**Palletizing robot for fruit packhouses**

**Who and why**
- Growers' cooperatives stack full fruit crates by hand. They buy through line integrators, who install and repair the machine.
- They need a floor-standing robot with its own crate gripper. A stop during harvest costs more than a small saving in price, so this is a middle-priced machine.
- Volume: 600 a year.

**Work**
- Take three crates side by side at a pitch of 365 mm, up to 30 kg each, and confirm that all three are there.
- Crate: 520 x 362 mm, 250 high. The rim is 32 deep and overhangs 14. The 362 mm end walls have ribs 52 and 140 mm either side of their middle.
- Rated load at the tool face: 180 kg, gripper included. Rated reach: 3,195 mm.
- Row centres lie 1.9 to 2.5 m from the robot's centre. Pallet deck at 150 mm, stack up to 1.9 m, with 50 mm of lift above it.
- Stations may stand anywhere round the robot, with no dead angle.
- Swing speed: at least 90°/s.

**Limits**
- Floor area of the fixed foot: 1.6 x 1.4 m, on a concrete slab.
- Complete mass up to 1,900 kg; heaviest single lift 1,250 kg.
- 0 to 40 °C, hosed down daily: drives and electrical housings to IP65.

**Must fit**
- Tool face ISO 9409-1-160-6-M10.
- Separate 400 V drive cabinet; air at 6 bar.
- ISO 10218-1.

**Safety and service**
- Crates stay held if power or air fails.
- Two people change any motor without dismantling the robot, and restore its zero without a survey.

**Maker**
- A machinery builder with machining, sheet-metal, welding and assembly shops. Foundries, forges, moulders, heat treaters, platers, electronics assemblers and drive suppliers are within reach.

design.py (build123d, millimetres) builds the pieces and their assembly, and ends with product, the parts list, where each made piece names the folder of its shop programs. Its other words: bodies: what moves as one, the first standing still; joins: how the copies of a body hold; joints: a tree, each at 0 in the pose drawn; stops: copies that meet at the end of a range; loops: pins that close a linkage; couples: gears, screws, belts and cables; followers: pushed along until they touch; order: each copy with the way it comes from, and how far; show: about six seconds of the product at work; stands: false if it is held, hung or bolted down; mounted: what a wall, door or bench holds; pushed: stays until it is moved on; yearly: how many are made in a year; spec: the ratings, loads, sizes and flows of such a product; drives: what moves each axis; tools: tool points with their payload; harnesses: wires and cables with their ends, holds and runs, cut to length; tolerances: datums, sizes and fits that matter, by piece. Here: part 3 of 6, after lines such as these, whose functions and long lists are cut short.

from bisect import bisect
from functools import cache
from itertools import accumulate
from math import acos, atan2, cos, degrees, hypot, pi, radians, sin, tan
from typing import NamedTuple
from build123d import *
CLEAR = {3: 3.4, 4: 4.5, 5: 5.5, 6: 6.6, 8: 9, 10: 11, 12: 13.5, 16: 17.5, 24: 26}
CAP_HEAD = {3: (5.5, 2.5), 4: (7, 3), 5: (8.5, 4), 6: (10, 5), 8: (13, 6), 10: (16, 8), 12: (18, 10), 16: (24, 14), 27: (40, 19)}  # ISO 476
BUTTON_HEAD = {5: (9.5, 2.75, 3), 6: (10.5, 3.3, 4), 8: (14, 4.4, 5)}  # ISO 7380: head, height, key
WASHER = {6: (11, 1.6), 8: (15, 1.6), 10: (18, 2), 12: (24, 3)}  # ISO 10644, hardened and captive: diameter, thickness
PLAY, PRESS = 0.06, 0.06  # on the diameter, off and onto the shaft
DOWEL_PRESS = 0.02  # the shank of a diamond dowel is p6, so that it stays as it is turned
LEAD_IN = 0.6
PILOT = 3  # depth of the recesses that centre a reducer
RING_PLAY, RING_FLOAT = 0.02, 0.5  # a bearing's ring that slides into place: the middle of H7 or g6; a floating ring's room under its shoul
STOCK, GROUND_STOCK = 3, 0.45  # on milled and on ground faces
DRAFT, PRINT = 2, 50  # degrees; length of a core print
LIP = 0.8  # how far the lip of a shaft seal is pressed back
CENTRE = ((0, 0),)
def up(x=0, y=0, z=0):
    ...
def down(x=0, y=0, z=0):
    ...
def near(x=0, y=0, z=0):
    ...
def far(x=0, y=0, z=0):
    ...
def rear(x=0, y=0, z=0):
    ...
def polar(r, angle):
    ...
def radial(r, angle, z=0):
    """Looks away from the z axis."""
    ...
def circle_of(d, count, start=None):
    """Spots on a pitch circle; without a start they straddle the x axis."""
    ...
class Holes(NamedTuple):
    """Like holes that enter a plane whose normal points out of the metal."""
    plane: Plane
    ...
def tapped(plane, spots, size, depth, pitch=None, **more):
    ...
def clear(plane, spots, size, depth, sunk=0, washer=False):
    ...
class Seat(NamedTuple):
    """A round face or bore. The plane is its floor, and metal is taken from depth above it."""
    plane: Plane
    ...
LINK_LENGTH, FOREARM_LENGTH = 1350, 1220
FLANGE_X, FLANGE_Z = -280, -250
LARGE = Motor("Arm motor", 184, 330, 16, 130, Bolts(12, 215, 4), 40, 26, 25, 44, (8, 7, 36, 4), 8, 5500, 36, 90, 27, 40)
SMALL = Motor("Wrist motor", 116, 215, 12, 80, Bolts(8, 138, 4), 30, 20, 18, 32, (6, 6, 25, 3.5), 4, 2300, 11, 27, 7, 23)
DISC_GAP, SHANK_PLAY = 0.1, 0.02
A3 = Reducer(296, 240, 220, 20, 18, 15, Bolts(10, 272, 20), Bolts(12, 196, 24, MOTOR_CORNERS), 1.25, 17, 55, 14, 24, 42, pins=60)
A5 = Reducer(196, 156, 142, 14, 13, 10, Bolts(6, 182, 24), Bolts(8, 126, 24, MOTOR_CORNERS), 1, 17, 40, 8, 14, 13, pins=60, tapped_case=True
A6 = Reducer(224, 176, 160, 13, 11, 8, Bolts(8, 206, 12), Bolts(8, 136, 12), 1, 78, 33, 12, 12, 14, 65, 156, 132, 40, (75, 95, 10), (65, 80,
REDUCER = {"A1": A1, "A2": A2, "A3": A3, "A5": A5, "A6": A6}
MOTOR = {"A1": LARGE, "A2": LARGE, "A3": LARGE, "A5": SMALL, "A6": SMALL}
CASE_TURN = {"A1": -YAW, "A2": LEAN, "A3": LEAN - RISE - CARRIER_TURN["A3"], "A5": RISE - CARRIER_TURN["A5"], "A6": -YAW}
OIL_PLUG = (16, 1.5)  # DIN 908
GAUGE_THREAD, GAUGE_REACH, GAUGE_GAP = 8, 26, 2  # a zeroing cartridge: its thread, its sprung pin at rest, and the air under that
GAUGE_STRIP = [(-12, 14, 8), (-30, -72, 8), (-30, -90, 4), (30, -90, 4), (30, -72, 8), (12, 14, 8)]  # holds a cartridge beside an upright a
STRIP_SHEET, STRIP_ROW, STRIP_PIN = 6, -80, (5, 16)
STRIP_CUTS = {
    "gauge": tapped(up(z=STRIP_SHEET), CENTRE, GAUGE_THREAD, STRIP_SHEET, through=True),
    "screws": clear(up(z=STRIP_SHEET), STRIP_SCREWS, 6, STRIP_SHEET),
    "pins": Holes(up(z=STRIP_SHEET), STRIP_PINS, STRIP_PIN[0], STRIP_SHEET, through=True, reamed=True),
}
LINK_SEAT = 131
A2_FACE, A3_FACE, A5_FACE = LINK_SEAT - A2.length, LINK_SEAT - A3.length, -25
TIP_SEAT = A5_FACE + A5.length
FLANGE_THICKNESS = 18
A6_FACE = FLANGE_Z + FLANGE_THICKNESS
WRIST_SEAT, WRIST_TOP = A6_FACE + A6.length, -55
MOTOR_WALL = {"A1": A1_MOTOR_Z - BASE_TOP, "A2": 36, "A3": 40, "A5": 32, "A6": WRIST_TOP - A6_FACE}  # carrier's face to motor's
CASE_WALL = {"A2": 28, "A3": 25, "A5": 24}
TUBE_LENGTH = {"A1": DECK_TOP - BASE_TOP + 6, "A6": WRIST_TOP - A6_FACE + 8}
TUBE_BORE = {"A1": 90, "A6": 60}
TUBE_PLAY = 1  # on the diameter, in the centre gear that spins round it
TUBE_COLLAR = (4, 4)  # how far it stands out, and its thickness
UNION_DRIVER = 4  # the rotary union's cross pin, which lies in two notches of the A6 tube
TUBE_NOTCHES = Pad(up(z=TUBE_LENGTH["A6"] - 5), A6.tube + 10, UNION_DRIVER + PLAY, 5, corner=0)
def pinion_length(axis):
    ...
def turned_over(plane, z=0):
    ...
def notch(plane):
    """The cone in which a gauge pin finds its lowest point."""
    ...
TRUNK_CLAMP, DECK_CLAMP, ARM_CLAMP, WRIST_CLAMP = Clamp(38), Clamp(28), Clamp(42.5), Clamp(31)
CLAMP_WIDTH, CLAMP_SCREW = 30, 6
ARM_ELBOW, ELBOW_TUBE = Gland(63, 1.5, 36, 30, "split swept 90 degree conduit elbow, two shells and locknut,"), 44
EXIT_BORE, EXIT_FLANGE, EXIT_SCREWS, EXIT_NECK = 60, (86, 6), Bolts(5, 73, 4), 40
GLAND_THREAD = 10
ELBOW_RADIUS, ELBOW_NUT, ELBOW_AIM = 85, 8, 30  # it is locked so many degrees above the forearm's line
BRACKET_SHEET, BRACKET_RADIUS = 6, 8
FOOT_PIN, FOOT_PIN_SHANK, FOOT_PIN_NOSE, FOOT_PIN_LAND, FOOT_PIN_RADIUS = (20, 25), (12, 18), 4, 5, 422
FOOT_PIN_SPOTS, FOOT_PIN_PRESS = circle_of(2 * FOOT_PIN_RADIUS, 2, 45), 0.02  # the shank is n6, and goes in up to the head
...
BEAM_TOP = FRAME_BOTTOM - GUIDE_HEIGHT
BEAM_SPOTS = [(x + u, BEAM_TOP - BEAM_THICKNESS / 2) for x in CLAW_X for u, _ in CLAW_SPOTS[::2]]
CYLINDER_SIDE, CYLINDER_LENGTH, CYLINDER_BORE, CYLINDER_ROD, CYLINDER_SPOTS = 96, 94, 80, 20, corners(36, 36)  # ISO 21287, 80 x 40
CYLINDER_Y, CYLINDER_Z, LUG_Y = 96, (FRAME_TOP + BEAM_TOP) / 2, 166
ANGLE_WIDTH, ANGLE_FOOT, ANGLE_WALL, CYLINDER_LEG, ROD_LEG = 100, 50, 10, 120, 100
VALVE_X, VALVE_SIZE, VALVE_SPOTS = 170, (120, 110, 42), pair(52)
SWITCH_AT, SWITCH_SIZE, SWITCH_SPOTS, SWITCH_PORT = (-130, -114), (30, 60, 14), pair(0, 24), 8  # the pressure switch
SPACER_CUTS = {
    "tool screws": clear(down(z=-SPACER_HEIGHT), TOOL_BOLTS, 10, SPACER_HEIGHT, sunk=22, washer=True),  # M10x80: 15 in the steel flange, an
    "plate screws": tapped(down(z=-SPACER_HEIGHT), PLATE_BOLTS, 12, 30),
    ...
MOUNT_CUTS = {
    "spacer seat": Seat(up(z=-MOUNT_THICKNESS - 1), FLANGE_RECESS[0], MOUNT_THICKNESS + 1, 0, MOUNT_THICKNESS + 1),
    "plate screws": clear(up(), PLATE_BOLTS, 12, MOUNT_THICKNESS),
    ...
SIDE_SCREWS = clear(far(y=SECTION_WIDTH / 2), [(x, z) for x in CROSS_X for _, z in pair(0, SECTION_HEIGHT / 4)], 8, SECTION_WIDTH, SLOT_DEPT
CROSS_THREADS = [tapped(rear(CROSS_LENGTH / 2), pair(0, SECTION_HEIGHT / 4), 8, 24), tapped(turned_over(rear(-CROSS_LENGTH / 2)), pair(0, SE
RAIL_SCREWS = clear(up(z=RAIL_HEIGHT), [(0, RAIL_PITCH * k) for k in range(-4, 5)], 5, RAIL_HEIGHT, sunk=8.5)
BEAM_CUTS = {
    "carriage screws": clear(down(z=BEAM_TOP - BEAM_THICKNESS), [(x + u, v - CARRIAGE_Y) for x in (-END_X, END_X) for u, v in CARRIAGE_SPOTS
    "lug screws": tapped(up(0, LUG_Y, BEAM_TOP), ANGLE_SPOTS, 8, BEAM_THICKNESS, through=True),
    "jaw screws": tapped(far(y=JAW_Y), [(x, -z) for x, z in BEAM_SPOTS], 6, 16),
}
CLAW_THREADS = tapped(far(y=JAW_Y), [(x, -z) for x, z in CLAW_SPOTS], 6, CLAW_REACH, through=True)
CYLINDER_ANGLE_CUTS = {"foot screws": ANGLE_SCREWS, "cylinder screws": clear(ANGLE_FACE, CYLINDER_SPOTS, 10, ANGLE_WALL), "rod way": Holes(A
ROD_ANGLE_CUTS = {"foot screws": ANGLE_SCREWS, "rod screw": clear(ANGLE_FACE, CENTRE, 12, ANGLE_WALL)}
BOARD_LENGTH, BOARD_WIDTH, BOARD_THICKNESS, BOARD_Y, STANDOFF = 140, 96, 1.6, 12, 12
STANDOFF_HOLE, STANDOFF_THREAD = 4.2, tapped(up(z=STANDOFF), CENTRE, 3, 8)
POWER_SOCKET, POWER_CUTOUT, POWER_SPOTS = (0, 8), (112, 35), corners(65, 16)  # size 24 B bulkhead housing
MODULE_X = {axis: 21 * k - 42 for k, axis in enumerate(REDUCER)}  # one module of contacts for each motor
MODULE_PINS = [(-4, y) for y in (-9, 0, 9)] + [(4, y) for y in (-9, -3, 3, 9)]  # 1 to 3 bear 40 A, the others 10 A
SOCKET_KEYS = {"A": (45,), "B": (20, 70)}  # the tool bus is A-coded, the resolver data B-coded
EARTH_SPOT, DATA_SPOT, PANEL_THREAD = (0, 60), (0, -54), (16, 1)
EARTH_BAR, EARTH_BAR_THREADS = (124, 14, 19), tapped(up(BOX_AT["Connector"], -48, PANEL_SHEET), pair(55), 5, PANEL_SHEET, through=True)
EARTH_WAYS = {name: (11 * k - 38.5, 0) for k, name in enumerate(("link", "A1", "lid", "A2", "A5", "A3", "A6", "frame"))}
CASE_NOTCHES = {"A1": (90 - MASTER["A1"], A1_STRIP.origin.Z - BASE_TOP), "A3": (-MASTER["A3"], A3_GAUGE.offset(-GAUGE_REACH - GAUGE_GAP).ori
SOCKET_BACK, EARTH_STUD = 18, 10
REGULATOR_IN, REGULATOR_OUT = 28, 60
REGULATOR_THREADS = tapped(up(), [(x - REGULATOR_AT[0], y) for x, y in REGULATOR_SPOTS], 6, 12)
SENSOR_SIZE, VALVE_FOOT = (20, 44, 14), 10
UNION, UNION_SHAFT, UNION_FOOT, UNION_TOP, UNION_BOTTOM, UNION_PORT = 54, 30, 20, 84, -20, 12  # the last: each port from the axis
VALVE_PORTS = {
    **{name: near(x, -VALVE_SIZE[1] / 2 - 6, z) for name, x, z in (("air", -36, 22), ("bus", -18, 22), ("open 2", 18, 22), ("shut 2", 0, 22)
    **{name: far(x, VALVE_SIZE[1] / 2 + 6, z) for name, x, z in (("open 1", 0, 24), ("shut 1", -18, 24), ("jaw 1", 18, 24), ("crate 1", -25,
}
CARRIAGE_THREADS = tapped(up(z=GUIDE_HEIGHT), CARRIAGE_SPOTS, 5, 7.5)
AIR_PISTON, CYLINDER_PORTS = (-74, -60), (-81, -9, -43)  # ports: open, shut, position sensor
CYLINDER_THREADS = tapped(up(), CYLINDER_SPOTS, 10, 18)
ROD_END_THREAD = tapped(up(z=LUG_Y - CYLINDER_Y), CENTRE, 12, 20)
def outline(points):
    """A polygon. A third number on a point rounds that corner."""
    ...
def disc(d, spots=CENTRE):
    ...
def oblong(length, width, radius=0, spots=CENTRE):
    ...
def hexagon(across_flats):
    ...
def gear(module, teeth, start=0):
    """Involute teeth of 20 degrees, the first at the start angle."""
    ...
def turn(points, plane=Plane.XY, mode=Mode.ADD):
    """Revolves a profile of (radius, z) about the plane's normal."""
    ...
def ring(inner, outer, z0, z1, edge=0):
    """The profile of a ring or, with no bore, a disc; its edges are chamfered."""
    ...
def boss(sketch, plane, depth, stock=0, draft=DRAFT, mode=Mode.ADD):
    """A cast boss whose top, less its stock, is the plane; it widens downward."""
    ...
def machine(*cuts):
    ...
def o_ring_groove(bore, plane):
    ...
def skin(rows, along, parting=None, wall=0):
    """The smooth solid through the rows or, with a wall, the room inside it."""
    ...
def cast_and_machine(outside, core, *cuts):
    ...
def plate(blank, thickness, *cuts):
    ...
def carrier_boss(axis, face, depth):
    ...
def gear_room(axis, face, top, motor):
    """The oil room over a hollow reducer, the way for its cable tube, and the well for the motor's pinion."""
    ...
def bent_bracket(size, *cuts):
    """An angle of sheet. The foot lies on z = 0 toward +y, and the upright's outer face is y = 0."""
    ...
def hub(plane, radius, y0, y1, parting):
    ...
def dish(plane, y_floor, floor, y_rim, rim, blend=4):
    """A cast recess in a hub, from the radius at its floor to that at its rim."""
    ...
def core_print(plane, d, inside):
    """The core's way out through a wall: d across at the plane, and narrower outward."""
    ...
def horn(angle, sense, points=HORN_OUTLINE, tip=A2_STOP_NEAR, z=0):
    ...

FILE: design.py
@cache
def link_outside():
    with BuildPart() as part:
        add(skin(LINK_ROWS, Axis.Z, LINK_PARTING))
        for z, radius in LINK_HUBS.values():
            hub(far(z=z), radius, LINK_SEAT + SEAT_HEIGHT, LINK_PAD_Y - 2, LINK_PARTING)
        add([horn(*place) for place in HORNS.values()])
        add(horn(*A3_HORN, A3_HORN_OUTLINE, A3_STOP_NEAR, LINK_LENGTH))
        notch_in_rim = outline([(0, 0), *(polar(320, angle) for angle in (ROD_SWEEP[0], sum(ROD_SWEEP) / 2, ROD_SWEEP[1]))])
        extrude(near(y=RIM_CUT_Y) * notch_in_rim, -90, taper=-2 * DRAFT, mode=Mode.SUBTRACT)
        for axis, (z, _) in LINK_HUBS.items():
            r, plane = REDUCER[axis], far(z=z)
            dish(plane, LINK_SEAT + CASE_WALL[axis], LINK_RECESS[axis], LINK_PAD_Y, LINK_RECESS[axis] + 2, blend=3)
            boss(disc(r.d + 2 * SEAT_MARGIN), near(0, LINK_SEAT, z), SEAT_HEIGHT + 1, LINK_STOCK)
            dish(plane, LINK_SEAT + 4, r.bore / 2 - 8, LINK_SEAT - LINK_STOCK - 1, r.bore / 2 - 4, blend=3)
        root = LINK_SEAT + CASE_WALL["A2"] - 6
        extrude(LEVER_SEAT.offset(LINK_STOCK) * disc(LEVER_BOSS), root - BOSS_Y - LINK_STOCK)
        extrude(near(y=RIM_CUT_Y - 4) * (Rot(0, 0, LEVER_WEB[0]) * oblong(60, LEVER_WEB[1], 0, [(LINK_RECESS["A2"] - 24, 0)])), RIM_CUT_Y - 4 - root)
        dish(LEVER_SEAT, 5 - PIN_DEPTH, PIN_SHANK / 2 - 7, LINK_STOCK + 1, PIN_SHANK / 2 - 6, blend=8)
        extrude(LINK_CUTS["gate"].plane.offset(LINK_STOCK) * disc(LINK_CUTS["gate"].d - 2), -LINK_STOCK - 8)
        boss(oblong(76, 38, 10, [(x, -z) for x, z in LINK_CLAMPS]), far(y=LINK_PAD_Y), 14, draft=15)
        boss(disc(COVER + 2, [(x, -z) for x, z in LINK_WINDOWS]), far(y=LINK_PAD_Y), 16, draft=15)
        boss(disc(24), LINK_EARTH, 14, LINK_STOCK, 15)
        boss(disc(22, A2_NOTCH.spots), A2_NOTCH.plane, 28, LINK_STOCK, 8)
        boss(oblong(56, 66, 10, [A3_BUFFER]), near(y=LINK_SEAT), 14, draft=15)
    return part.part


def link_prints():
    for x, z in LINK_WINDOWS:
        core_print(far(x, LINK_PAD_Y, z), WINDOW, 40)
    core_print(near(LINK_HOLE[0], LINK_SEAT, LINK_HOLE[1]), LINK_HOLE[2], 40)


@cache
def link_core():
    with BuildPart() as part:
        add(skin(LINK_ROWS, Axis.Z, LINK_PARTING, LINK_WALL))
        for z, radius in LINK_HUBS.values():
            extrude(far(z=z) * disc(2 * radius + 10), LINK_PAD_Y, mode=Mode.SUBTRACT)
        add(horn(*HORNS["back"]), mode=Mode.SUBTRACT)
        link_prints()
    return part.part


def make_link_arm():
    return cast_and_machine(link_outside(), link_core(), *LINK_CUTS.values())


def cover_blank():
    return disc(COVER) - disc(CLEAR[COVER_SCREWS.size], COVER_SCREWS.spots)


def make_access_cover():
    return plate(cover_blank(), COVER_SHEET)


@cache
def forearm_outside():
    elbow, tip = far(), far(-FOREARM_LENGTH)
    with BuildPart() as part:
        add(skin(FOREARM_ROWS, Axis.X, FOREARM_PARTING))
        hub(elbow, *ELBOW_HUB, FOREARM_PARTING)
        hub(tip, *TIP_HUB, FOREARM_PARTING)
        rise = (A3_GAUGE.origin.Y - FOREARM_PARTING) * tan(radians(DRAFT))
        gauge_pad = far(0, FOREARM_PARTING, A3_GAUGE.origin.Z + rise - 20) * oblong(44, 40, 8)
        extrude(gauge_pad, 62, taper=DRAFT)
        extrude(gauge_pad, -10, taper=30)
        boss(outline(A3_LUG), A3_LUG_TOP, A3_LUG_HEIGHT)
        dish(elbow, A3_FACE - MOTOR_WALL["A3"] - STOCK, ELBOW_RECESS[0], ELBOW_HUB[1] - 8, ELBOW_RECESS[1])
        dish(elbow, A3_FACE, A3.d / 2 + 4, ELBOW_HUB[2] + 2, A3.d / 2 + 7, blend=3)
        carrier_boss("A3", far(y=A3_FACE), 10)
        bore = LARGE.spigot / 2 - STOCK
        turn([(0, -10), (bore + 1, -10), (bore, FOREARM_PARTING), (bore + 1, 58), (0, 58)], elbow, Mode.SUBTRACT)
        dish(tip, TIP_SEAT - PILOT, A5.d / 2 + 12, TIP_HUB[1] - 2, A5.d / 2 + 14, blend=3)
        dish(tip, TIP_SEAT + 5, A5.bore / 2 - 8, TIP_SEAT - PILOT - 1, A5.bore / 2 - 4)
        dish(tip, TIP_SEAT + CASE_WALL["A5"] + STOCK, A5.d / 2 + 4, TIP_HUB[2] + 2, A5.d / 2 + 8)
        boss(disc(PIPE_FLANGE[0] + 2), PIPE_SEAT, 18, STOCK, 15)
        boss(disc(TAIL_PLUG_SIZE[0] + 14), TAIL_PLUG, 46, STOCK)
        for face, wall in EXITS.values():
            boss(disc(EXIT_FLANGE[0] + 2), face, wall - 4, STOCK, 8)
        boss(disc(COVER + 2, FOREARM_CUTS["cover pads"].spots), far(y=FOREARM_PAD_Y), 12, STOCK, 15)
    return part.part


def forearm_prints():
    for x, z in FOREARM_WINDOWS:
        core_print(far(x, FOREARM_PAD_Y, z), WINDOW, 36)
    core_print(TAIL_PLUG, TAIL_PLUG_SIZE[0] - 5, 70)
    face, wall = EXITS["motor"]  # this boss lies at the bottom of the mould, where no riser reaches it
    core_print(face, EXIT_BORE - 3 * STOCK, wall)


@cache
def forearm_core():
    with BuildPart() as part:
        add(skin(FOREARM_ROWS[:-1], Axis.X, FOREARM_PARTING, FOREARM_WALL))
        for x, (radius, *_) in ((0, ELBOW_HUB), (-FOREARM_LENGTH, TIP_HUB)):
            extrude(far(x) * disc(2 * radius - 4), 150, both=True, mode=Mode.SUBTRACT)
        extrude(far(5) * oblong(100, 400), 150, both=True, mode=Mode.SUBTRACT)
        forearm_prints()
    return part.part


def make_forearm():
    return cast_and_machine(forearm_outside(), forearm_core(), *FOREARM_CUTS.values(), FOREARM_GAUGE, *FOREARM_DRAINS, FOREARM_TOOLING)


def pipe_profile():
    r, (flange, thickness) = PIPE / 2, PIPE_FLANGE
    spigot = r - PLAY / 2
    return [(spigot - LEAD_IN, -6), (spigot, LEAD_IN - 6), (spigot, 0), (flange / 2, 0), (flange / 2, thickness),
            (r, thickness), (r, PIPE_LENGTH - LEAD_IN), (r - LEAD_IN, PIPE_LENGTH)]


def bored(profile, bore=0):
    """Closes an outside profile by a plain bore, or by the axis."""
    return [(bore / 2, profile[0][1]), *profile, (bore / 2, profile[-1][1])]


def make_cable_pipe():
    """Leads the harness past the link arm into the forearm."""
    with BuildPart() as part:
        turn(bored(pipe_profile(), PIPE_BORE))
        machine(PIPE_THREAD, PIPE_HOLES)
    return part.part


# ================================================================ Wrist


def scoop_outline(inset):
    """The wrist frame from the side: a ring about A5, and a floor that runs out into the A6 drum."""
    r, (x, z), top = WRIST_RING - inset, SCOOP_KNEE, WRIST_TOP - 6
    with BuildSketch() as sketch:
        with BuildLine():
            arc = CenterArc((0, 0), r, -66, 226)
            floor = Spline((x - 40, z + inset), arc @ 0, tangents=((1, 0), arc % 0))
            neck = Spline(arc @ 1, (x - 40, top), tangents=(arc % 1, (-1, 0)))
            Polyline(neck @ 1, (FLANGE_X + 40, top), (FLANGE_X + 40, z + inset), floor @ 0)
        make_face()
    return sketch.sketch


@cache
def wrist_outside():
    floor = A5_FACE - MOTOR_WALL["A5"] - STOCK
    with BuildPart() as part:
        extrude(near(y=A5_FACE) * scoop_outline(0), A5_FACE - SCOOP_Y)
        extrude(near(y=floor) * (scoop_outline(SCOOP_WALL) + oblong(260, 260, 0, [(-130, 30)])), 100, mode=Mode.SUBTRACT)
        extrude(rear(-20) * outline([*SCOOP_TRIM, (SCOOP_Y - 20, SCOOP_TRIM[-1][1]), (SCOOP_Y - 20, SCOOP_TRIM[0][1])]), 160, mode=Mode.SUBTRACT)
        carrier_boss("A5", far(y=A5_FACE), 10)
        turn(ring(0, 2 * WRIST_DRUM, WRIST_SEAT - PILOT - STOCK, WRIST_TOP + STOCK), up(FLANGE_X))
        boss(oblong(62, 24, 6, WRIST_CUTS["strip face"].spots), A6_STRIP, 10, STOCK)
        top = WRIST_CUTS["A6 motor seat"].plane
        loft([top.offset(STOCK) * oblong(SMALL.side + 8, SMALL.side + 8, 12), up(FLANGE_X, 10 - A6.motor_offset, WRIST_SEAT) * oblong(SMALL.side, SMALL.side, 24)])
    return part.part


@cache
def wrist_core():
    with BuildPart() as part:
        gear_room("A6", up(FLANGE_X, 0, A6_FACE), WRIST_TOP - A6_FACE, WRIST_CUTS["A6 motor seat"].plane)
        turn(ring(0, SMALL.spigot - 2 * STOCK, -80, 0), far())
    return part.part


def make_wrist_frame():
    return cast_and_machine(wrist_outside(), wrist_core(), *WRIST_CUTS.values())


def flange_profiles():
    """Outside and bore, each from the tool face upward."""
    (recess, depth), top, nose, way = FLANGE_RECESS, FLANGE_THICKNESS + PILOT, A6.nose / 2, TUBE_BORE["A6"] / 2
    return (ring(0, FLANGE, 0, top, 1)[:4],
            [(recess / 2 + LEAD_IN, 0), (recess / 2, LEAD_IN), (recess / 2, depth), (way + 2, depth), (way, depth + 2),
             (way, FLANGE_THICKNESS), (nose, FLANGE_THICKNESS), (nose, top - LEAD_IN), (nose + LEAD_IN, top)])


def make_tool_flange():
    outside, inside = flange_profiles()
    with BuildPart() as part:
        turn(outside + inside[::-1])
        machine(*FLANGE_CUTS.values())
    return part.part


def make_wrist_bracket():
    return bent_bracket(WRIST_BRACKET, *WRIST_BRACKET_CUTS.values())


def nose_plate_blank():
    return outline(NOSE_PLATE) - disc(CLEAR[6], NOSE_SPOTS + REGULATOR_SPOTS) - disc(REGULATOR_NECK + 2, [REGULATOR_AT])


def make_nose_plate():
    return plate(nose_plate_blank(), BRACKET_SHEET)


def make_gauge_strip():
    return plate(outline(GAUGE_STRIP), STRIP_SHEET, *STRIP_CUTS.values())


# ================================================================ Made parts of the drives


def tube_profiles(axis):
    """Outside: collar, press seat in the carrier's first flange, seal track. Then the bore."""
    r, way, length, (out, thickness) = REDUCER[axis], TUBE_BORE[axis] / 2, TUBE_LENGTH[axis], TUBE_COLLAR
    track, seat = r.tube / 2, (r.tube_seat + PRESS) / 2
    return ([(track + out, 0), (track + out, thickness), (seat, thickness), (seat, r.discs_from - 2), (track, r.discs_from), (track, length - 2), (track - LEAD_IN, length)],
            [(way + 1, 0), (way, 1), (way, length - 1), (way + 1, length)])


def make_cable_tube(axis):
    outside, inside = tube_profiles(axis)
    with BuildPart() as part:
        turn(outside + inside[::-1])
        if axis == "A6":
            machine(TUBE_NOTCHES)
    return part.part


def key_seat(motor):
    """The floor of the key's seat in a pinion's shank; x runs along the shank."""
    return Plane((motor.bore / 2 - motor.key[3], 0, motor.bore_depth / 2), (0, 0, 1), (1, 0, 0))


def key_outline(motor):
    with BuildSketch() as sketch:
        SlotOverall(motor.key[2], motor.key[0])
    return sketch.sketch


def pinion_shank(axis):
    """Up to the teeth. Where it is thicker than their roots, it tapers down to let the hob run out."""
    r, m = REDUCER[axis], MOTOR[axis]
    shank, root, head = (m.bore - SHANK_PLAY) / 2, r.module * (r.pinion / 2 - 1.25) - 0.1, pinion_length(axis) - r.gear_width - 2
    neck = [(shank, head - 12), (root, head - 4), (root, head)] if shank > root else [(shank, head)]
    return [(shank - LEAD_IN, 0), (shank, LEAD_IN), *neck]


def make_pinion(axis):
    """Its shank stands on the floor of the motor's hollow shaft, where a key drives it and a screw holds it."""
    r, m, length = REDUCER[axis], MOTOR[axis], pinion_length(axis)
    head = pinion_shank(axis)[-1][1]
    with BuildPart() as part:
        turn(bored(pinion_shank(axis)))
        extrude(up(z=head) * gear(r.module, r.pinion), length - head, dir=(0, 0, 1))
        extrude(key_seat(m) * key_outline(m), m.key[3], mode=Mode.SUBTRACT)
        machine(clear(up(z=length), CENTRE, m.end_screw, length))
    return part.part


# ================================================================ Counterbalance


def stud(z, way):
    """A threaded end with its relief, from the shoulder at z outward."""
    r = ROD_THREAD / 2
    return [(r - 1.5, z, STUD_ROOT), (r - 1.5, z + way * STUD_RELIEF / 2), (r, z + way * STUD_RELIEF), (r, z + way * (STUD - 1.5)), (r - 1.5, z + way * STUD)][::way]


def pin_profile():
    shank, journal = (PIN_SHANK + PIN_PRESS) / 2, EYE_BEARING[0] / 2 + 0.005
    lead = -pin_cone(2 * shank - 1.6)
    return [(PIN_TIP / 2, -PIN_DEPTH), (shank - 0.8, lead), (shank, lead + 2), (shank, PIN_SHOULDER), (journal, PIN_SHOULDER), (journal, PIN_END - 1), (journal - 1, PIN_END)]


def make_balancer_pin():
    with BuildPart() as part:
        turn(bored(pin_profile()))
        width, depth = PIN_RELIEF
        with Locations((0, 0, PIN_SHOULDER + width / 2)):
            Torus((EYE_BEARING[0] + width) / 2 - depth, width / 2, mode=Mode.SUBTRACT)
        machine(PIN_BORE)
    return part.part


def retainer_blank():
    return disc(PIN_SHANK) - disc(CLEAR[PIN_SCREW])


def make_pin_retainer():
    return plate(retainer_blank(), PIN_WASHER)


def eye_casting():
    with BuildPart() as part:
        with BuildSketch() as sketch:
            Circle(EYE / 2)
            Rectangle(EYE_REACH + STOCK, EYE_NECK, align=(Align.MIN, Align.CENTER))
            fillet(sketch.vertices().filter_by_position(Axis.X, 0, EYE / 2), 20)
        extrude(amount=EYE_WIDTH / 2, both=True, taper=DRAFT)
        turn(bored([(36, -EYE_WIDTH / 2), (35, 0), (36, EYE_WIDTH / 2)]), mode=Mode.SUBTRACT)
    return part.part


def make_balancer_eye():
    with BuildPart() as part:
        add(eye_casting())
        machine(*EYE_CUTS.values())
        extrude(up(z=EYE_BEARING[2] / 2) * disc(CIRCLIP_GROOVE[0]), CIRCLIP_GROOVE[1], mode=Mode.SUBTRACT)
    return part.part


def bottom_profile():
    spigot, top = (BORE - PLAY) / 2, BOTTOM_THICKNESS + SPIGOT
    return [*ring(0, BOTTOM, 0, BOTTOM_THICKNESS, 1)[:4], (spigot, BOTTOM_THICKNESS), (spigot, top - 2), (spigot - 1, top)]


def bottom_bore():
    hole, sink = (d / 2 for d in EYE_SCREW_BORES)
    return [(sink, BOTTOM_THICKNESS + SPIGOT), (sink, EYE_SCREW_GRIP), (hole + 2, EYE_SCREW_GRIP), (hole, EYE_SCREW_GRIP - 2), (hole, 0)]


def make_balancer_bottom():
    with BuildPart() as part:
        turn(bottom_profile() + bottom_bore())
        turn(ring(SPIGOT_GROOVE[0], BARREL, *SPIGOT_GROOVE[1:]), up(z=BOTTOM_THICKNESS), Mode.SUBTRACT)
        machine(*BOTTOM_CUTS.values())
    return part.part


def make_balancer_barrel():
    r, (flare, length) = BORE / 2, BARREL_LEAD_IN
    with BuildPart() as part:
        turn([*ring(0, BARREL, 0, BARREL_LENGTH, 1)[:4], (r + flare, BARREL_LENGTH), (r, BARREL_LENGTH - length), (r, length), (r + flare, 0)])
    return part.part


def head_body():
    with BuildPart() as part:
        extrude(up(z=-STOCK) * outline(HEAD_OUTLINE), HEAD_THICKNESS + STOCK, taper=DRAFT)
    return part.part


def make_balancer_head():
    """Guides and seals the rod, and joins the rod side of the cylinder to both accumulators."""
    with BuildPart() as part:
        add(head_body())
        split(bisect_by=Plane.XY)
        extrude(disc(BORE - PLAY), -SPIGOT)
        chamfer(part.edges().sort_by(Axis.Z)[0], LEAD_IN)
        turn(ring(SPIGOT_GROOVE[0], BARREL, *SPIGOT_GROOVE[1:]), down(), Mode.SUBTRACT)
        extrude(disc(ROD - 2 * STOCK), HEAD_THICKNESS, both=True, mode=Mode.SUBTRACT)
        machine(*HEAD_CUTS.values(), *HEAD_PORT_FACES.values(), *HEAD_PORTS.values())
    return part.part


def rod_profile():
    r, (neck, length, lead_in) = (ROD - PLAY) / 2, ROD_NECK
    start = ROD_LENGTH - length
    return [*stud(0, -1), (r - 1, 0), (r, 1), (r, start - lead_in), (neck / 2, start), (neck / 2, ROD_LENGTH - 0.5), (neck / 2 - 0.5, ROD_LENGTH), *stud(ROD_LENGTH, 1)]


def make_balancer_rod():
    with BuildPart() as part:
        turn(bored(rod_profile()))
        machine(*ROD_CUTS)
    return part.part


def piston_profile():
    return ring(0, PISTON, 0, PISTON_LENGTH, 1)[:4]


def piston_socket():
    return [(ROD / 2 + LEAD_IN, PISTON_LENGTH), (ROD / 2, PISTON_LENGTH - LEAD_IN), (ROD / 2, STUD)]


def make_balancer_piston():
    with BuildPart() as part:
        turn([*piston_profile(), *piston_socket(), (ROD_THREAD / 2, STUD), (ROD_THREAD / 2, 0)])
        turn(ring(0, *SOCKET_GROOVE), up(z=STUD), Mode.SUBTRACT)
        for floor, z0, z1 in PISTON_GROOVES:
            turn(ring(floor, BARREL, z0, z1), mode=Mode.SUBTRACT)
        machine(PISTON_HOLES)
    return part.part


# ================================================================ Gripper


def spacer_profile():
    spigot, bottom = (FLANGE_RECESS[0] - PLAY) / 2, -SPACER_HEIGHT - SPACER_SPIGOT
    return [(spigot - LEAD_IN, bottom), (spigot, bottom + LEAD_IN), (spigot, -SPACER_HEIGHT), *ring(0, SPACER, -SPACER_HEIGHT, 0, 1)[:4],
            (spigot, 0), (spigot, SPACER_SPIGOT - LEAD_IN), (spigot - LEAD_IN, SPACER_SPIGOT)]


def make_flange_spacer():
    with BuildPart() as part:
        turn(bored(spacer_profile(), SPACER_BORE))
        machine(*SPACER_CUTS.values())
    return part.part


def mount_outline():
    return oblong(MOUNT_LENGTH, MOUNT_WIDTH, 12)


def make_mount_plate():
    return plate(mount_outline(), -MOUNT_THICKNESS, *MOUNT_CUTS.values())


def frame_section():
    """The corners of the slotted section's outside, and those of its hollow."""
    w, h = SECTION_WIDTH / 2, SECTION_HEIGHT / 2
    half = [(SLOT / 2, 0), (SLOT / 2, SLOT_LIP), (SLOT_ROOM / 2, SLOT_LIP), (SLOT_ROOM / 2, SLOT_LIP + 3), (SLOT / 2 + 1, SLOT_DEPTH)]
    slot = [(-u, v) for u, v in half] + half[::-1]
    side = [(w - v, at + u) for at in (-h / 2, h / 2) for u, v in slot] + [(w, h - 2), (w - 2, h)]
    side += [(-u, h - v) for u, v in slot] + [(2 - w, h), (-w, h - 2)]
    hollow = [(15, -7), (15, 7), (9, 7), (4, 12), (-4, 12), (-9, 7)]
    return side + [(-u, -v) for u, v in side], hollow + [(-u, -v) for u, v in hollow]


def frame_member(length, *cuts):
    outside, hollow = frame_section()
    with BuildPart() as part:
        extrude(rear() * (outline(outside) - outline(hollow)), length / 2, both=True)
        machine(*cuts)
    return part.part


def make_side_member():
    return frame_member(FRAME_LENGTH, SIDE_SCREWS)


def make_cross_member():
    return frame_member(CROSS_LENGTH, *CROSS_THREADS)


def make_jaw_beam():
    with BuildPart() as part:
        extrude(up(0, JAW_Y - BEAM_WIDTH / 2, BEAM_TOP) * oblong(BEAM_LENGTH, BEAM_WIDTH), -BEAM_THICKNESS)
        machine(*BEAM_CUTS.values())
    return part.part

def jaw_blank():
    """Tall and short slots take turns, and a claw sits over each short one."""
    with BuildSketch() as sketch:
        with Locations((0, (JAW_TOP + JAW_BOTTOM) / 2)):
            RectangleRounded(JAW_LENGTH, JAW_TOP - JAW_BOTTOM, 10)
        for k in range(-(JAW_SLOTS // 2), JAW_SLOTS // 2 + 1):
            top = JAW_SLOT_TOPS[k % 2]
            with Locations((k * CRATE_PITCH / 4, (top + JAW_SLOT_BOTTOM) / 2)):
                RectangleRounded(JAW_SLOT_WIDTH, top - JAW_SLOT_BOTTOM, 8, mode=Mode.SUBTRACT)
        with Locations(*BEAM_SPOTS, *[(x + u, z) for x in CLAW_X for u, z in CLAW_SPOTS]):
            Circle(CLEAR[6] / 2, mode=Mode.SUBTRACT)
    return sketch.sketch


def make_jaw_plate():
    return plate(jaw_blank(), JAW_SHEET)


def claw_section():
    """The ledge reaches under the crate's rim."""
    ledge, back, nose = CRATE_TOP - CRATE_RIM, JAW_Y - CLAW_BACK, JAW_Y - CLAW_REACH
    return [(JAW_Y, CLAW_BOTTOM), (JAW_Y, CLAW_TOP), (back, CLAW_TOP), (back, ledge), (nose + 2, ledge), (nose, ledge - 2), (nose, CLAW_BOTTOM + 4), (nose + 4, CLAW_BOTTOM)]


def make_claw():
    with BuildPart() as part:
        extrude(rear() * outline(claw_section()), CLAW_WIDTH / 2, both=True)
        machine(CLAW_THREADS)
    return part.part


def angle_piece(leg, cuts):
    with BuildPart() as part:
        extrude(rear() * outline([(0, 0), (ANGLE_FOOT, 0), (ANGLE_FOOT, ANGLE_WALL), (ANGLE_WALL, ANGLE_WALL), (ANGLE_WALL, leg), (0, leg)]), ANGLE_WIDTH / 2, both=True)
        machine(*cuts.values())
    return part.part


def make_cylinder_angle():
    return angle_piece(CYLINDER_LEG, CYLINDER_ANGLE_CUTS)


def make_rod_angle():
    return angle_piece(ROD_LEG, ROD_ANGLE_CUTS)


# ================================================================ Bought: reducers


def plain(holes):
    """A bought part's tapped holes, drawn as plain bores."""
    return holes._replace(through=True)


def make_reducer_case(axis):
    """The case with its ring of pins."""
    r = REDUCER[axis]
    outer, bore, rib = (r.d - PLAY) / 2, r.bore / 2, r.pin_circle / 2
    with BuildPart() as part:
        turn([(bore, PILOT + 2), (outer - 2, PILOT + 2), (outer, PILOT + 4), (outer, r.length - LEAD_IN), (outer - LEAD_IN, r.length), (bore, r.length),
              (bore, r.discs_to - DISC_GAP), (rib, r.discs_to - DISC_GAP), (rib, r.discs_from + DISC_GAP), (bore, r.discs_from + DISC_GAP)])
        extrude(up(z=r.discs_from + DISC_GAP) * disc(r.pin, circle_of(r.pin_circle, r.pins, -CASE_TURN[axis])), 2 * r.disc + DISC_GAP)
        o_ring_groove(r.case_seal, up(z=r.length))
        machine(plain(r.case_holes))
        if r.tube:
            machine(Seat(r.drain.plane, 23, 1), r.drain._replace(through=True), Holes(r.drain.plane, CENTRE, 12, outer - bore, through=True))
        if axis in LINK_HUBS:
            machine(Holes(up(z=r.length), HUB_PIN_SPOTS[axis], HUB_PIN[0], HUB_PIN[1] / 2 + 1))
        if axis in CASE_NOTCHES:
            machine(notch(radial(outer, *CASE_NOTCHES[axis])))
    return part.part


def make_reducer_carrier(axis):
    """Two flanges, joined by three posts that pass through the discs."""
    r = REDUCER[axis]
    with BuildPart() as part:
        turn(ring(0, r.nose - PLAY, 0, r.discs_from, LEAD_IN))
        extrude(up(z=r.discs_from) * disc(r.post, r.posts), r.discs_to - r.discs_from)
        turn(ring(0, r.nose - PLAY, r.discs_to, r.end))
        extrude(up(z=r.face - 1) * disc(r.journal, r.cranks), r.length, mode=Mode.SUBTRACT)
        extrude(disc(r.tube_seat if r.tube else r.module * (r.sun + 2) + 4), r.length, mode=Mode.SUBTRACT)
        if r.tube:
            _, outside, width = r.centre_bearing
            extrude(disc(r.tube + 2 * TUBE_COLLAR[0] + 1), TUBE_COLLAR[1], mode=Mode.SUBTRACT)
            extrude(up(z=r.sun_z) * disc(outside), -width, mode=Mode.SUBTRACT)
            extrude(up(z=r.sun_z) * disc(outside - 4), -width - 1, mode=Mode.SUBTRACT)
        else:
            extrude(disc(r.module * (r.spur + 2) + 2, r.cranks), r.face - 1, mode=Mode.SUBTRACT)
            o_ring_groove(r.carrier_seal, down())
        machine(plain(r.carrier_holes))
    return part.part


def make_cycloid_disc(axis):
    """One lobe fewer than there are pins. The second disc is this one turned over."""
    r, points = REDUCER[axis], []
    steps = 12 * (r.pins - 1)  # six arcs a lobe
    for k in range(steps + 1):
        roll = 360 * k / steps
        pin, throw = Vector(polar(r.pin_circle / 2, roll)), Vector(polar(r.throw, 90 + r.pins * roll))
        points.append(pin - throw - (pin - throw * r.pins).normalized() * (r.pin / 2 + 2 * DISC_GAP))
    outline = Wire([Edge.make_three_point_arc(*points[k:k + 3]) for k in range(0, steps, 2)])
    with BuildPart() as part:
        extrude(Face(outline), r.disc / 2 - 0.3, both=True)
        for d, spots in ((r.eccentric, r.cranks), (r.post + 2 * r.throw + 2, r.posts), ((r.tube or r.journal) + 2 * r.throw + 2, CENTRE)):
            extrude(disc(d, spots), r.disc, both=True, mode=Mode.SUBTRACT)
    return part.part


def make_crank(axis):
    """Two opposed eccentrics and a spur gear."""
    r = REDUCER[axis]
    with BuildPart() as part:
        turn(ring(0, r.journal - PLAY, *((r.face, r.gear_z) if r.tube else (r.gear_z, r.end))))
        extrude(up(z=r.gear_z) * gear(r.module, r.spur, 180 + 180 / r.spur), r.gear_width, dir=(0, 0, 1))
        for k, side in enumerate((1, -1)):
            extrude(up(0, side * r.throw, r.discs_from + DISC_GAP + k * (r.disc + DISC_GAP + 1)) * disc(r.eccentric - PLAY), r.disc - 1)
    return part.part


def make_centre_gear(axis):
    r = REDUCER[axis]
    (bore, _, width), (journal, _, length) = r.wheel_bearing, r.centre_bearing
    tip = (journal - RING_PLAY) / 2
    with BuildPart() as part:
        turn(bored([(bore / 2, r.gear_z), (bore / 2, r.wheel_z), (bore / 2 + 3, r.wheel_z), (bore / 2 + 3, r.bearing_z), (bore / 2, r.bearing_z), (bore / 2, r.bearing_z + width)]))
        extrude(up(z=r.sun_z) * gear(r.module, r.sun), r.gear_width + 2, dir=(0, 0, 1))
        turn(bored([(tip - LEAD_IN, r.sun_z - length), (tip, r.sun_z - length + LEAD_IN), (tip, r.sun_z)]))
        extrude(up(z=r.wheel_z) * gear(r.module, r.wheel), r.gear_width, dir=(0, 0, 1))
        extrude(disc(r.tube + TUBE_PLAY), 2 * r.bearing_z, mode=Mode.SUBTRACT)
    return part.part


def make_main_bearing(axis):
    """Angular contact: two rings and the row of balls between them."""
    r = REDUCER[axis]
    s = r.section
    with BuildPart() as part:
        turn(ring(r.nose - PLAY, r.nose + 0.6 * s, 0, s))
        turn(ring(r.bore - 0.6 * s, r.bore - PLAY, 0, s))
        with Locations((0, 0, s / 2)):
            Torus((r.nose + s) / 2, 0.32 * s)
    return part.part


def make_lip_seal(bore, outside, width):
    a, b = bore / 2, outside / 2
    with BuildPart() as part:
        turn([(a + 0.2, 0), (b, 0), (b, width), (b - 2, width), (b - 2, 2), (a + 2, 2), (a + 2, width - 1), (a + 0.2, width - 1), (a - LIP, width - 2), (a + 0.2, width - 4)])
    return part.part


def make_reducer_seal(axis):
    r = REDUCER[axis]
    return make_lip_seal(r.nose - PLAY, r.bore, r.seal_width)


def make_cup_seal(bore, outside, width):
    """A U-ring, open toward +z; both lips are pressed back."""
    a, b, middle = bore / 2, outside / 2, (bore + outside) / 4
    with BuildPart() as part:
        turn([(a, 0), (b, 0), (b, width - 4), (b + LIP / 2, width - 1), (b - 1.2, width), (middle + 0.3, width - 3.5),
              (middle - 0.3, width - 3.5), (a + 1.2, width), (a - LIP / 2, width - 1), (a, width - 4)])
    return part.part


def make_bearing_ring(size, outer, edge=0.3):
    """The inner ring carries the row of balls or rollers, and the outer one has their raceway."""
    bore, outside, width = size
    step = (outside - bore) / 2
    with BuildPart() as part:
        turn(ring(outside - 0.6 * step, outside, 0, width, edge) if outer else ring(bore, bore + 0.6 * step, 0, width, edge))
        with Locations((0, 0, width / 2)):
            Torus((bore + step) / 2, 0.3 * step + 0.05 * outer, mode=Mode.SUBTRACT if outer else Mode.ADD)
    return part.part


# ================================================================ Bought: motors


def stations(m):
    """Along the motor: front bearing, stator, rear bearing, brake and resolver, each from and to; and the cap's joint."""
    at = lambda *shares: tuple(-round(share * m.length) for share in shares)
    return at(0.09, 0.04), at(0.62, 0.12), at(0.69, 0.64), at(0.82, 0.72), at(0.93, 0.86), at(0.82)[0]


def motor_outline(m, side):
    corner = side - (m.bolts.circle - CAP_HEAD[m.bolts.size][0] - 3) * cos(radians(45))
    with BuildSketch() as sketch:
        Rectangle(side, side)
        chamfer(sketch.vertices(), round(corner))
        fillet(sketch.vertices(), m.side / 8)
    return sketch.sketch


def angled_socket(m, which):
    mouth, r = m.socket(which), (m.plug(which) + 3) / 2
    turn([(0, -1), (r - 5, -1), (r - 5, -12), (r - 3, -12), (r - 3, 0), (r, 0), (r, -2 * r - 6), (r - 3, -2 * r - 9), (0, -2 * r - 9)], mouth)
    extrude(rear(m.side / 2 - 12, mouth.origin.Y + 13, mouth.origin.Z) * oblong(24, 2 * r - 2, 4), 22)


def make_motor_housing(m):
    front, stator, back, brake, _, joint = stations(m)
    seat, room, way = m.shaft, round(0.42 * m.side), m.shaft / 2 + 6
    with BuildPart() as part:
        extrude(oblong(m.side, m.side) & disc(m.bolts.circle + 2 * m.bolts.size + 2), -m.flange)
        extrude(motor_outline(m, m.side - 2), joint)
        turn(ring(0, m.spigot - PLAY, -2, 3.5, LEAD_IN))
        for z in (stator[1], back[0]):  # seams at the end shields
            extrude(up(z=z) * (oblong(2 * m.side, 2 * m.side) - disc(m.side - 4)), -1, mode=Mode.SUBTRACT)
        angled_socket(m, "power")
        turn(bored([(room, joint), (room, brake[1]), (way, brake[1]), (way, back[0]), (seat, back[0]), (seat, back[1]), (room, back[1]),
                    (room, front[0]), (seat, front[0]), (seat, front[1]), (way, front[1]), (way, 4)]), mode=Mode.SUBTRACT)
        o_ring_groove(m.seal, up())
        machine(clear(up(), m.bolts.spots, m.bolts.size, m.flange))
    return part.part


def make_motor_cap(m):
    *_, resolver, joint = stations(m)
    with BuildPart() as part:
        extrude(up(z=joint) * motor_outline(m, m.side - 2), -m.length - joint)
        fillet(part.edges().group_by(Axis.Z)[0], m.side / 16)
        turn(ring(0.6 * m.side - 2, 0.6 * m.side, -m.length, 1 - m.length), mode=Mode.SUBTRACT)
        angled_socket(m, "resolver")
        turn(ring(0, 0.8 * m.side, resolver[1], joint), mode=Mode.SUBTRACT)
        turn(ring(0, 2 * m.shaft, resolver[0] - 4, joint), mode=Mode.SUBTRACT)
    return part.part


def make_motor_stator(m):
    """The lamination stack, with the winding's heads at both ends."""
    (z0, z1), outer, inner, head = stations(m)[1], round(0.42 * m.side), m.side / 4 + 1, m.side / 8
    with BuildPart() as part:
        turn([(inner + 2, z0, 4), (outer - 5, z0, 4), (outer - 5, z0 + head), (outer, z0 + head), (outer, z1 - head), (outer - 5, z1 - head),
              (outer - 5, z1, 4), (inner + 2, z1, 4), (inner, z1 - head), (inner, z0 + head)])
    return part.part


def rotor_thread(m):
    return tapped(up(z=m.nose - m.bore_depth), CENTRE, m.end_screw, 3 * m.end_screw + 4)


def make_motor_rotor(m):
    front, stator, back, _, resolver, _ = stations(m)
    r, magnets, head, (width, height, _, depth) = (m.shaft - SHANK_PLAY) / 2, m.side / 4, m.side / 8, m.key
    with BuildPart() as part:
        turn(bored([(r, resolver[0]), (r, back[1] + 0.1), (r + 3, back[1] + 0.1), (r + 3, stator[0] + head), (magnets, stator[0] + head), (magnets, stator[1] - head),
                    (r + 3, stator[1] - head), (r + 3, front[0] - 0.1), (r, front[0] - 0.1), (r, m.nose)]))
        keyway = oblong(height + 0.4, width, 0, [(m.bore / 2 - depth + height / 2, 0)])  # tight on the key's flanks, and clear of its back
        extrude(up(z=m.nose) * (disc(m.bore) + keyway), -m.bore_depth, mode=Mode.SUBTRACT)
        machine(plain(rotor_thread(m)))
    return part.part


def make_ring(bore, outside, width, edge=0.5):
    with BuildPart() as part:
        turn(ring(bore, outside, 0, width, edge))
    return part.part


def bearing_width(m):
    return min(z1 - z0 for z0, z1 in stations(m)[0:3:2])


def make_motor_bearing(m):
    return make_ring(m.shaft, 2 * m.shaft, bearing_width(m))


def make_motor_brake(m):
    z0, z1 = stations(m)[3]
    return make_ring(m.shaft + 0.2, round(0.72 * m.side), z1 - z0, 2)


def make_motor_resolver(m):
    z0, z1 = stations(m)[4]
    return make_ring(m.shaft + 0.6, 2 * m.shaft, z1 - z0)


def make_key(m):
    return plate(key_outline(m), m.key[1])


# ================================================================ Bought: fasteners and fittings


def shank(d, length):
    return [(0, -length), (d / 2 - 0.5, -length), (d / 2, 0.5 - length), (d / 2, 0)]


def make_cap_screw(d, length):
    head, key = CAP_HEAD[d]
    with BuildPart() as part:
        turn([*shank(d, length), (head / 2, 0), (head / 2, 0.9 * d), (head / 2 - 0.1 * d, d), (0, d)])
        extrude(up(z=d) * hexagon(key), -0.55 * d, mode=Mode.SUBTRACT)
    return part.part


def make_washer_screw(d, length):
    """A cap screw with its captive washer, whose lower face is z = 0."""
    washer, thickness = WASHER[d]
    with BuildPart() as part:
        extrude(disc(washer), thickness)
        with Locations((0, 0, thickness)):
            add(make_cap_screw(d, length))
    return part.part


def make_button_screw(d, length):
    head, height, key = BUTTON_HEAD[d]
    with BuildPart() as part:
        turn([*shank(d, length), (head / 2, 0), (head / 2, 0.2 * height), (0.4 * head, 0.7 * height), (0.25 * head, height), (0, height)])
        extrude(up(z=height) * hexagon(key), -0.6 * height, mode=Mode.SUBTRACT)
    return part.part


def make_hex_fitting(d, length, across, height, above=(), bore=0):
    """A threaded shank under a hexagon, and what is turned above it."""
    with BuildPart() as part:
        turn([*shank(d, length), (0, 0)])
        extrude(hexagon(across), height)
        if above:
            turn(bored(above))
        if bore:
            extrude(disc(bore), 200, both=True, mode=Mode.SUBTRACT)
    return part.part


def make_circlip():
    with BuildPart() as part:
        with BuildSketch():
            Circle(CIRCLIP_GROOVE[0] / 2)
            with Locations((1.6, 0)):
                Circle(CIRCLIP_GROOVE[0] / 2 - 5.6, mode=Mode.SUBTRACT)
            with Locations((40, 0)):
                Rectangle(20, 36, mode=Mode.SUBTRACT)
            with Locations(polar(38, 33), polar(38, -33)):
                Circle(4.3)
                Circle(1.75, mode=Mode.SUBTRACT)
        extrude(amount=CIRCLIP)
    return part.part


def make_rod_bush():
    bore, outside, length = ROD_BUSH
    return make_ring(bore, outside + PRESS, length)


def make_guide_band():
    bore, outside, width = GUIDE_BAND
    return plate(disc(outside) - disc(bore) - oblong(10, 2, 0, [(bore / 2, 0)]), width)


def diamond_flats(plane, r, land, height):
    """They leave two lands on a pin's head, which look along y."""
    for side in (-1, 1):
        flats = [(land / 2, r), (0.7 * r, 0), (land / 2, -r), (2 * r, -r), (2 * r, r)]
        extrude(plane * outline([(side * x, side * y) for x, y in flats]), height, mode=Mode.SUBTRACT)


def make_diamond_dowel(d, length, head, play):
    """The shank is pressed in. The head only clocks a piece that a round dowel places."""
    r, tight, neck, edge = (d - play) / 2, (d + DOWEL_PRESS) / 2, length - head, d / 10
    with BuildPart() as part:
        turn([(0, 0), (tight - edge, 0), (tight, edge), (tight, neck), (r, neck), (r, length - edge), (r - edge, length), (0, length)])
        diamond_flats(up(z=neck), r, 0.15 * d, head)
    return part.part


def make_foot_pin(diamond=False):
    (d, height), (shank_d, length) = FOOT_PIN, FOOT_PIN_SHANK
    r = (d - PLAY) / 2
    with BuildPart() as part:
        turn([*shank(shank_d + FOOT_PIN_PRESS, length), (r, 0), (r, height - FOOT_PIN_NOSE), (r - FOOT_PIN_NOSE * tan(radians(15)), height), (0, height)])
        if diamond:
            diamond_flats(up(), r, FOOT_PIN_LAND, height)
    return part.part


def make_standoff():
    with BuildPart() as part:
        extrude(disc(STANDOFF_HOLE + PRESS), STANDOFF)
        machine(plain(STANDOFF_THREAD))
    return part.part


def make_o_ring(bore, cord):
    with BuildPart() as part:
        Torus((bore + cord) / 2, cord / 2)
    return part.part


def make_oil_plug():
    with BuildPart() as part:
        turn([*shank(OIL_PLUG[0], 12), (10.5, 0), (10.5, 4), (0, 4)])
        extrude(up(z=4) * hexagon(8), -7.5, mode=Mode.SUBTRACT)
    return part.part


def make_hub_plug():
    """Its taper is drawn straight"""
    with BuildPart() as part:
        turn([*shank(OIL_PLUG[0], 10), (0, 0)])
        extrude(hexagon(8), -5, mode=Mode.SUBTRACT)
    return part.part


def make_core_plug():
    d, height = TAIL_PLUG_SIZE
    with BuildPart() as part:
        turn([(0, 0), ((d + PRESS) / 2, 0, 2), ((d + PRESS) / 2, height), (d / 2 - 1.2, height), (d / 2 - 1.2, 1.2, 0.8), (0, 1.2)])
    return part.part


def make_gauge_cartridge(height):
    """With its cap off, a dial gauge presses the pin onto the neighbouring link."""
    with BuildPart() as part:
        add(make_hex_fitting(GAUGE_THREAD, 16, 17, 6, [(8, 6), (8, height / 4 + 4), (10, height / 4 + 4), (10, height, 3), (4, height)]))
        turn([(0, -GAUGE_REACH), (2, 2 - GAUGE_REACH), (2, -16), (0, -16)])
    return part.part


def make_gland(g):
    r = g.thread / 2
    return make_hex_fitting(g.thread, GLAND_THREAD, g.thread + 4, 5, [(r, 5), (r, 8), (r + 3, 8), (r + 3, g.height - 5), (r - 1, g.height)], g.bore)


def make_exit_gland(bore, height, socket=0):
    """socket: the outside of the conduit that it takes."""
    (flange, thickness), spigot, neck = EXIT_FLANGE, EXIT_BORE / 2 - 0.15, EXIT_NECK / 2
    with BuildPart() as part:
        turn(bored([(spigot - 1, -4), (spigot, -3), (spigot, 0), (flange / 2, 0), (flange / 2, thickness, 1), (neck, thickness, 2), (neck, height, 2)], bore))
        machine(clear(up(z=thickness), EXIT_SCREWS.spots, EXIT_SCREWS.size, thickness))
        if socket:
            machine(Seat(up(z=thickness + 2), socket, height))
    return part.part


def make_arm_elbow():
    g, socket = ARM_ELBOW, ARM_CLAMP.bore / 2
    with BuildPart() as part:
        add(make_hex_fitting(g.thread, GLAND_THREAD, PIPE, ELBOW_NUT, bore=g.bore))
        revolve(up(z=ELBOW_NUT) * (disc(ELBOW_TUBE) - disc(g.bore)), Axis((ELBOW_RADIUS, 0, ELBOW_NUT), (0, 1, 0)), 90)
        turn([(g.bore / 2, -3), (socket + 4, -3), (socket + 4, g.height), (socket, g.height), (socket, 0), (g.bore / 2, 0)], rear(ELBOW_RADIUS, 0, ELBOW_NUT + ELBOW_RADIUS))
    return part.part


def make_panel_socket(coding):
    """IEC 61076-2-101, M12. Its keys let only a plug of the same coding in."""
    with BuildPart() as part:
        add(make_hex_fitting(PANEL_THREAD[0], SOCKET_BACK, 19, 4, [(6, 4), (6, 16), (4.5, 16), (4.5, 8)]))
        extrude(up(z=8) * disc(1.4, [polar(4.3, angle) for angle in SOCKET_KEYS[coding]]), 7)
    return part.part


def make_earth_bar():
    with BuildPart() as part:
        add(screwed_case(EARTH_BAR, (EARTH_BAR_THREADS.d, EARTH_BAR_THREADS.spots)))
        extrude(up(z=EARTH_BAR[2]) * disc(7, EARTH_WAYS.values()), -14, mode=Mode.SUBTRACT)
    return part.part


def make_clamp(c):
    with BuildPart() as part:
        extrude(oblong(c.bore + 28, CLAMP_WIDTH, 4), c.height)
        turn(bored([(c.bore / 2 + 2, -CLAMP_WIDTH / 2), (c.bore / 2, 3 - CLAMP_WIDTH / 2), (c.bore / 2, CLAMP_WIDTH / 2 - 3), (c.bore / 2 + 2, CLAMP_WIDTH / 2)]), far(z=c.height / 2), Mode.SUBTRACT)
        machine(clear(up(z=c.height), c.spots, CLAMP_SCREW, c.height))
    return part.part


def make_a1_buffer():
    return plate(oblong(SLIDER[0] + TROUGH_PLAY + PRESS, A1_BUFFER, 1), SLIDER[2])


def make_crush_block():
    return plate(oblong(SLIDER[0] + TROUGH_PLAY + PRESS, CRUSH_BLOCK, 10.5), SLIDER[2])


def make_horn_buffer(size, spots, screw):
    length, width, height = size
    with BuildPart() as part:
        extrude(oblong(length, width, 8), height)
        fillet(part.edges().group_by(Axis.Z)[-1], 2)
        machine(clear(up(z=height), spots, screw, height, sunk=height - BUFFER_FOOT))
    return part.part


def make_a3_buffer():
    with BuildPart() as part:
        extrude(outline(A3_BUFFER_OUTLINE), A3_BUFFER_HEIGHT)
        fillet(part.edges().group_by(Axis.Z)[-1], 5)
        machine(clear(up(z=A3_BUFFER_HEIGHT), A3_BUFFER_SPOTS, 10, A3_BUFFER_HEIGHT, sunk=A3_BUFFER_HEIGHT / 2))
    return part.part


def make_accumulator():
    r, length, (thread, _) = ACCUMULATOR / 2, ACCUMULATOR_LENGTH, ACCUMULATOR_THREAD
    with BuildPart() as part:
        turn([*shank(thread, ACCUMULATOR_STUD), (17, 0), (17, 10), (r, 16, 36), (r, length - 10, 40), (9, length - 6), (9, length), (0, length)])
        turn([(0, -ACCUMULATOR_STUD), (4, -ACCUMULATOR_STUD), (4, 18), (r - 6, 22, 32), (r - 6, length - 16, 36), (0, length - 13)], mode=Mode.SUBTRACT)
    return part.part


def make_power_socket():
    with BuildPart() as part:
        extrude(oblong(140, 43, 4), 4)
        extrude(oblong(120, 43, 4), 28)
        extrude(oblong(POWER_CUTOUT[0] - 2, POWER_CUTOUT[1] - 2, 2), -SOCKET_BACK)
        extrude(up(z=28) * oblong(112, 35, 2), -16, mode=Mode.SUBTRACT)
        extrude(up(z=12) * disc(2.5, [(x + u, v) for x in MODULE_X.values() for u, v in MODULE_PINS]), 12)
        machine(clear(up(z=4), POWER_SPOTS, 4, 4))
    return part.part


def make_filter_regulator():
    """It hangs under the nose plate by its head. Knob and both ports are on top, the gauge in front, the bowl below."""
    with BuildPart() as part:
        extrude(oblong(54, 54, 6), -64)
        turn(bored([(6, -168), (6, -156), (19, -150), (19, -64)]))
        turn(bored([(REGULATOR_NECK / 2, 0), (REGULATOR_NECK / 2, 44), (7, 48), (7, REGULATOR_OUT)]))
        turn(bored([(8, 20), (8, 50), (21, 50), (21, 72), (9, 72), (9, 100)]), turned_over(rear(z=-30)))
        machine(plain(REGULATOR_THREADS))
    return part.part


def screwed_case(size, screws, radius=3):
    """A bought case that screws hold down."""
    with BuildPart() as part:
        extrude(oblong(*size[:2], radius), size[2])
        chamfer(part.edges().group_by(Axis.Z)[-1], 1)
        machine(clear(up(z=size[2]), screws[1], screws[0], size[2]))
    return part.part


def make_union_housing():
    """It stands on two feet over the A6 tube, and roofs it."""
    screws = WRIST_CUTS["union screws"]
    with BuildPart() as part:
        extrude(disc(16, screws.spots), UNION_FOOT)
        extrude(up(z=UNION_FOOT) * (oblong(2 * screws.spots[1][0], 14) + disc(A6.tube + 7)), -8)
        turn(ring(0, UNION, UNION_FOOT - 2, UNION_TOP, 1))
        extrude(disc(UNION_SHAFT), UNION_TOP - 14, mode=Mode.SUBTRACT)
        machine(clear(up(z=UNION_FOOT), screws.spots, screws.d, UNION_FOOT))
    return part.part


def make_union_rotor():
    pin = TUBE_NOTCHES.plane.origin.Z - MOTOR_WALL["A6"] + UNION_DRIVER / 2
    with BuildPart() as part:
        turn(ring(0, UNION - 8, UNION_BOTTOM, UNION_FOOT - 8 - PLAY, 1))
        extrude(disc(UNION_SHAFT - PLAY), UNION_TOP - 14 - PLAY)
        extrude(rear(z=pin) * disc(UNION_DRIVER), A6.tube / 2 + 1, both=True)
    return part.part


def make_crate_sensor():
    return screwed_case(SENSOR_SIZE, (MOUNT_CUTS["sensor screws"].d, CENTRE))


def make_pressure_switch():
    return screwed_case(SWITCH_SIZE, (MOUNT_CUTS["switch screws"].d, SWITCH_SPOTS))


def make_valve_terminal():
    length, width, height = VALVE_SIZE
    with BuildPart() as part:
        extrude(oblong(length, width, 4), VALVE_FOOT)
        extrude(oblong(length - 28, width, 2), height - 10)
        extrude(oblong(20, width - 10, 2, [(22 * k - 33, 0) for k in range(4)]), height)
        for port in VALVE_PORTS.values():
            extrude(port * disc(11), -8)
        machine(clear(up(z=VALVE_FOOT), VALVE_SPOTS, 5, VALVE_FOOT))
    return part.part


def make_lock_nut():
    """ISO 7040 M6."""
    with BuildPart() as part:
        turn(bored([(5, 0), (5.8, 0.6), (5.8, 4.6), (5, 5.2), (4.7, 5.2), (4.7, 6.3), (4, 7)], CLAMP_SCREW))
        extrude(hexagon(10), 7, mode=Mode.INTERSECT)
    return part.part


def make_slot_nut(size):
    with BuildPart() as part:
        extrude(rear(-10) * outline([(-7, 0), (-7, -4), (-4, -7), (4, -7), (7, -4), (7, 0)]), 20)
        extrude(disc(size), -7, mode=Mode.SUBTRACT)
    return part.part


def rail_outline(play=0):
    half = [(RAIL / 2, 0), (RAIL / 2, 5), (RAIL / 2 - 3, 7.5), (RAIL / 2 - 3, 10), (RAIL / 2, 12.5), (RAIL / 2, RAIL_HEIGHT + play)]
    return outline([(x + play, z) for x, z in half] + [(-x - play, z) for x, z in half[::-1]])


def make_rail():
    with BuildPart() as part:
        extrude(near() * rail_outline(), RAIL_LENGTH / 2, both=True)
        machine(RAIL_SCREWS)
    return part.part


def make_carriage():
    with BuildPart() as part:
        extrude(up(z=4.5) * oblong(CARRIAGE_WIDTH, CARRIAGE_LENGTH, 2), GUIDE_HEIGHT - 4.5)
        extrude(near() * rail_outline(0.03), CARRIAGE_LENGTH, both=True, mode=Mode.SUBTRACT)
        machine(plain(CARRIAGE_THREADS))
    return part.part


def make_air_cylinder():
    with BuildPart() as part:
        extrude(oblong(CYLINDER_SIDE, CYLINDER_SIDE, 6), -CYLINDER_LENGTH)
        turn(bored([(CYLINDER_BORE / 2, AIR_PISTON[0]), (CYLINDER_BORE / 2, AIR_PISTON[1] + JAW_STROKE), (CYLINDER_ROD / 2, AIR_PISTON[1] + JAW_STROKE), (CYLINDER_ROD / 2, 0)]), mode=Mode.SUBTRACT)
        for z in CYLINDER_PORTS:
            extrude(rear(CYLINDER_SIDE / 2, 0, z) * disc(11), 5)
        machine(plain(CYLINDER_THREADS))
    return part.part


def make_cylinder_rod():
    with BuildPart() as part:
        turn(ring(0, CYLINDER_BORE - PLAY, *AIR_PISTON))
        turn(ring(0, CYLINDER_ROD - PLAY, AIR_PISTON[1], LUG_Y - CYLINDER_Y))
        machine(plain(ROD_END_THREAD))
    return part.part


def make_crate():
    width, length, below = CRATE_WIDTH - 2 * CRATE_LIP, CRATE_LENGTH - 2 * CRATE_LIP, CRATE_HEIGHT - CRATE_RIM
    with BuildPart() as part:
        extrude(oblong(CRATE_WIDTH, CRATE_LENGTH, 24), -CRATE_RIM)
        extrude(oblong(width, length, 16), -CRATE_HEIGHT)
        ribs = oblong(4, length + 16, 0, [(x, 0) for x in (-140, -52, 52, 140)]) + oblong(width + 16, 4, 0, [(0, 88 * k - 220) for k in range(6)])
        extrude(up(z=-CRATE_RIM) * ribs, -below)
        for z in (-CRATE_HEIGHT, 70 - CRATE_HEIGHT):
            extrude(up(z=z) * oblong(width + 18, length + 18, 22), 6)
        extrude(oblong(width - 5, length - 5, 14), 3 - CRATE_HEIGHT, mode=Mode.SUBTRACT)
        extrude(near(z=-56) * oblong(90, 30, 12), CRATE_LENGTH, both=True, mode=Mode.SUBTRACT)
        vents = [(88 * k - 176 + u, z) for k in range(5) for u in (-26, 0, 26) for z in (-70, -135, -212)]  # for the diamond mesh
        extrude(rear() * oblong(10, 48, 0, vents), CRATE_WIDTH, both=True, mode=Mode.SUBTRACT)
    return part.part


# ================================================================ Places, bodies, joints and the order of assembly

PLACES, BODIES, JOINS, JOINTS, COUPLES, DRIVES = {}, {"base": []}, [], [], [], []
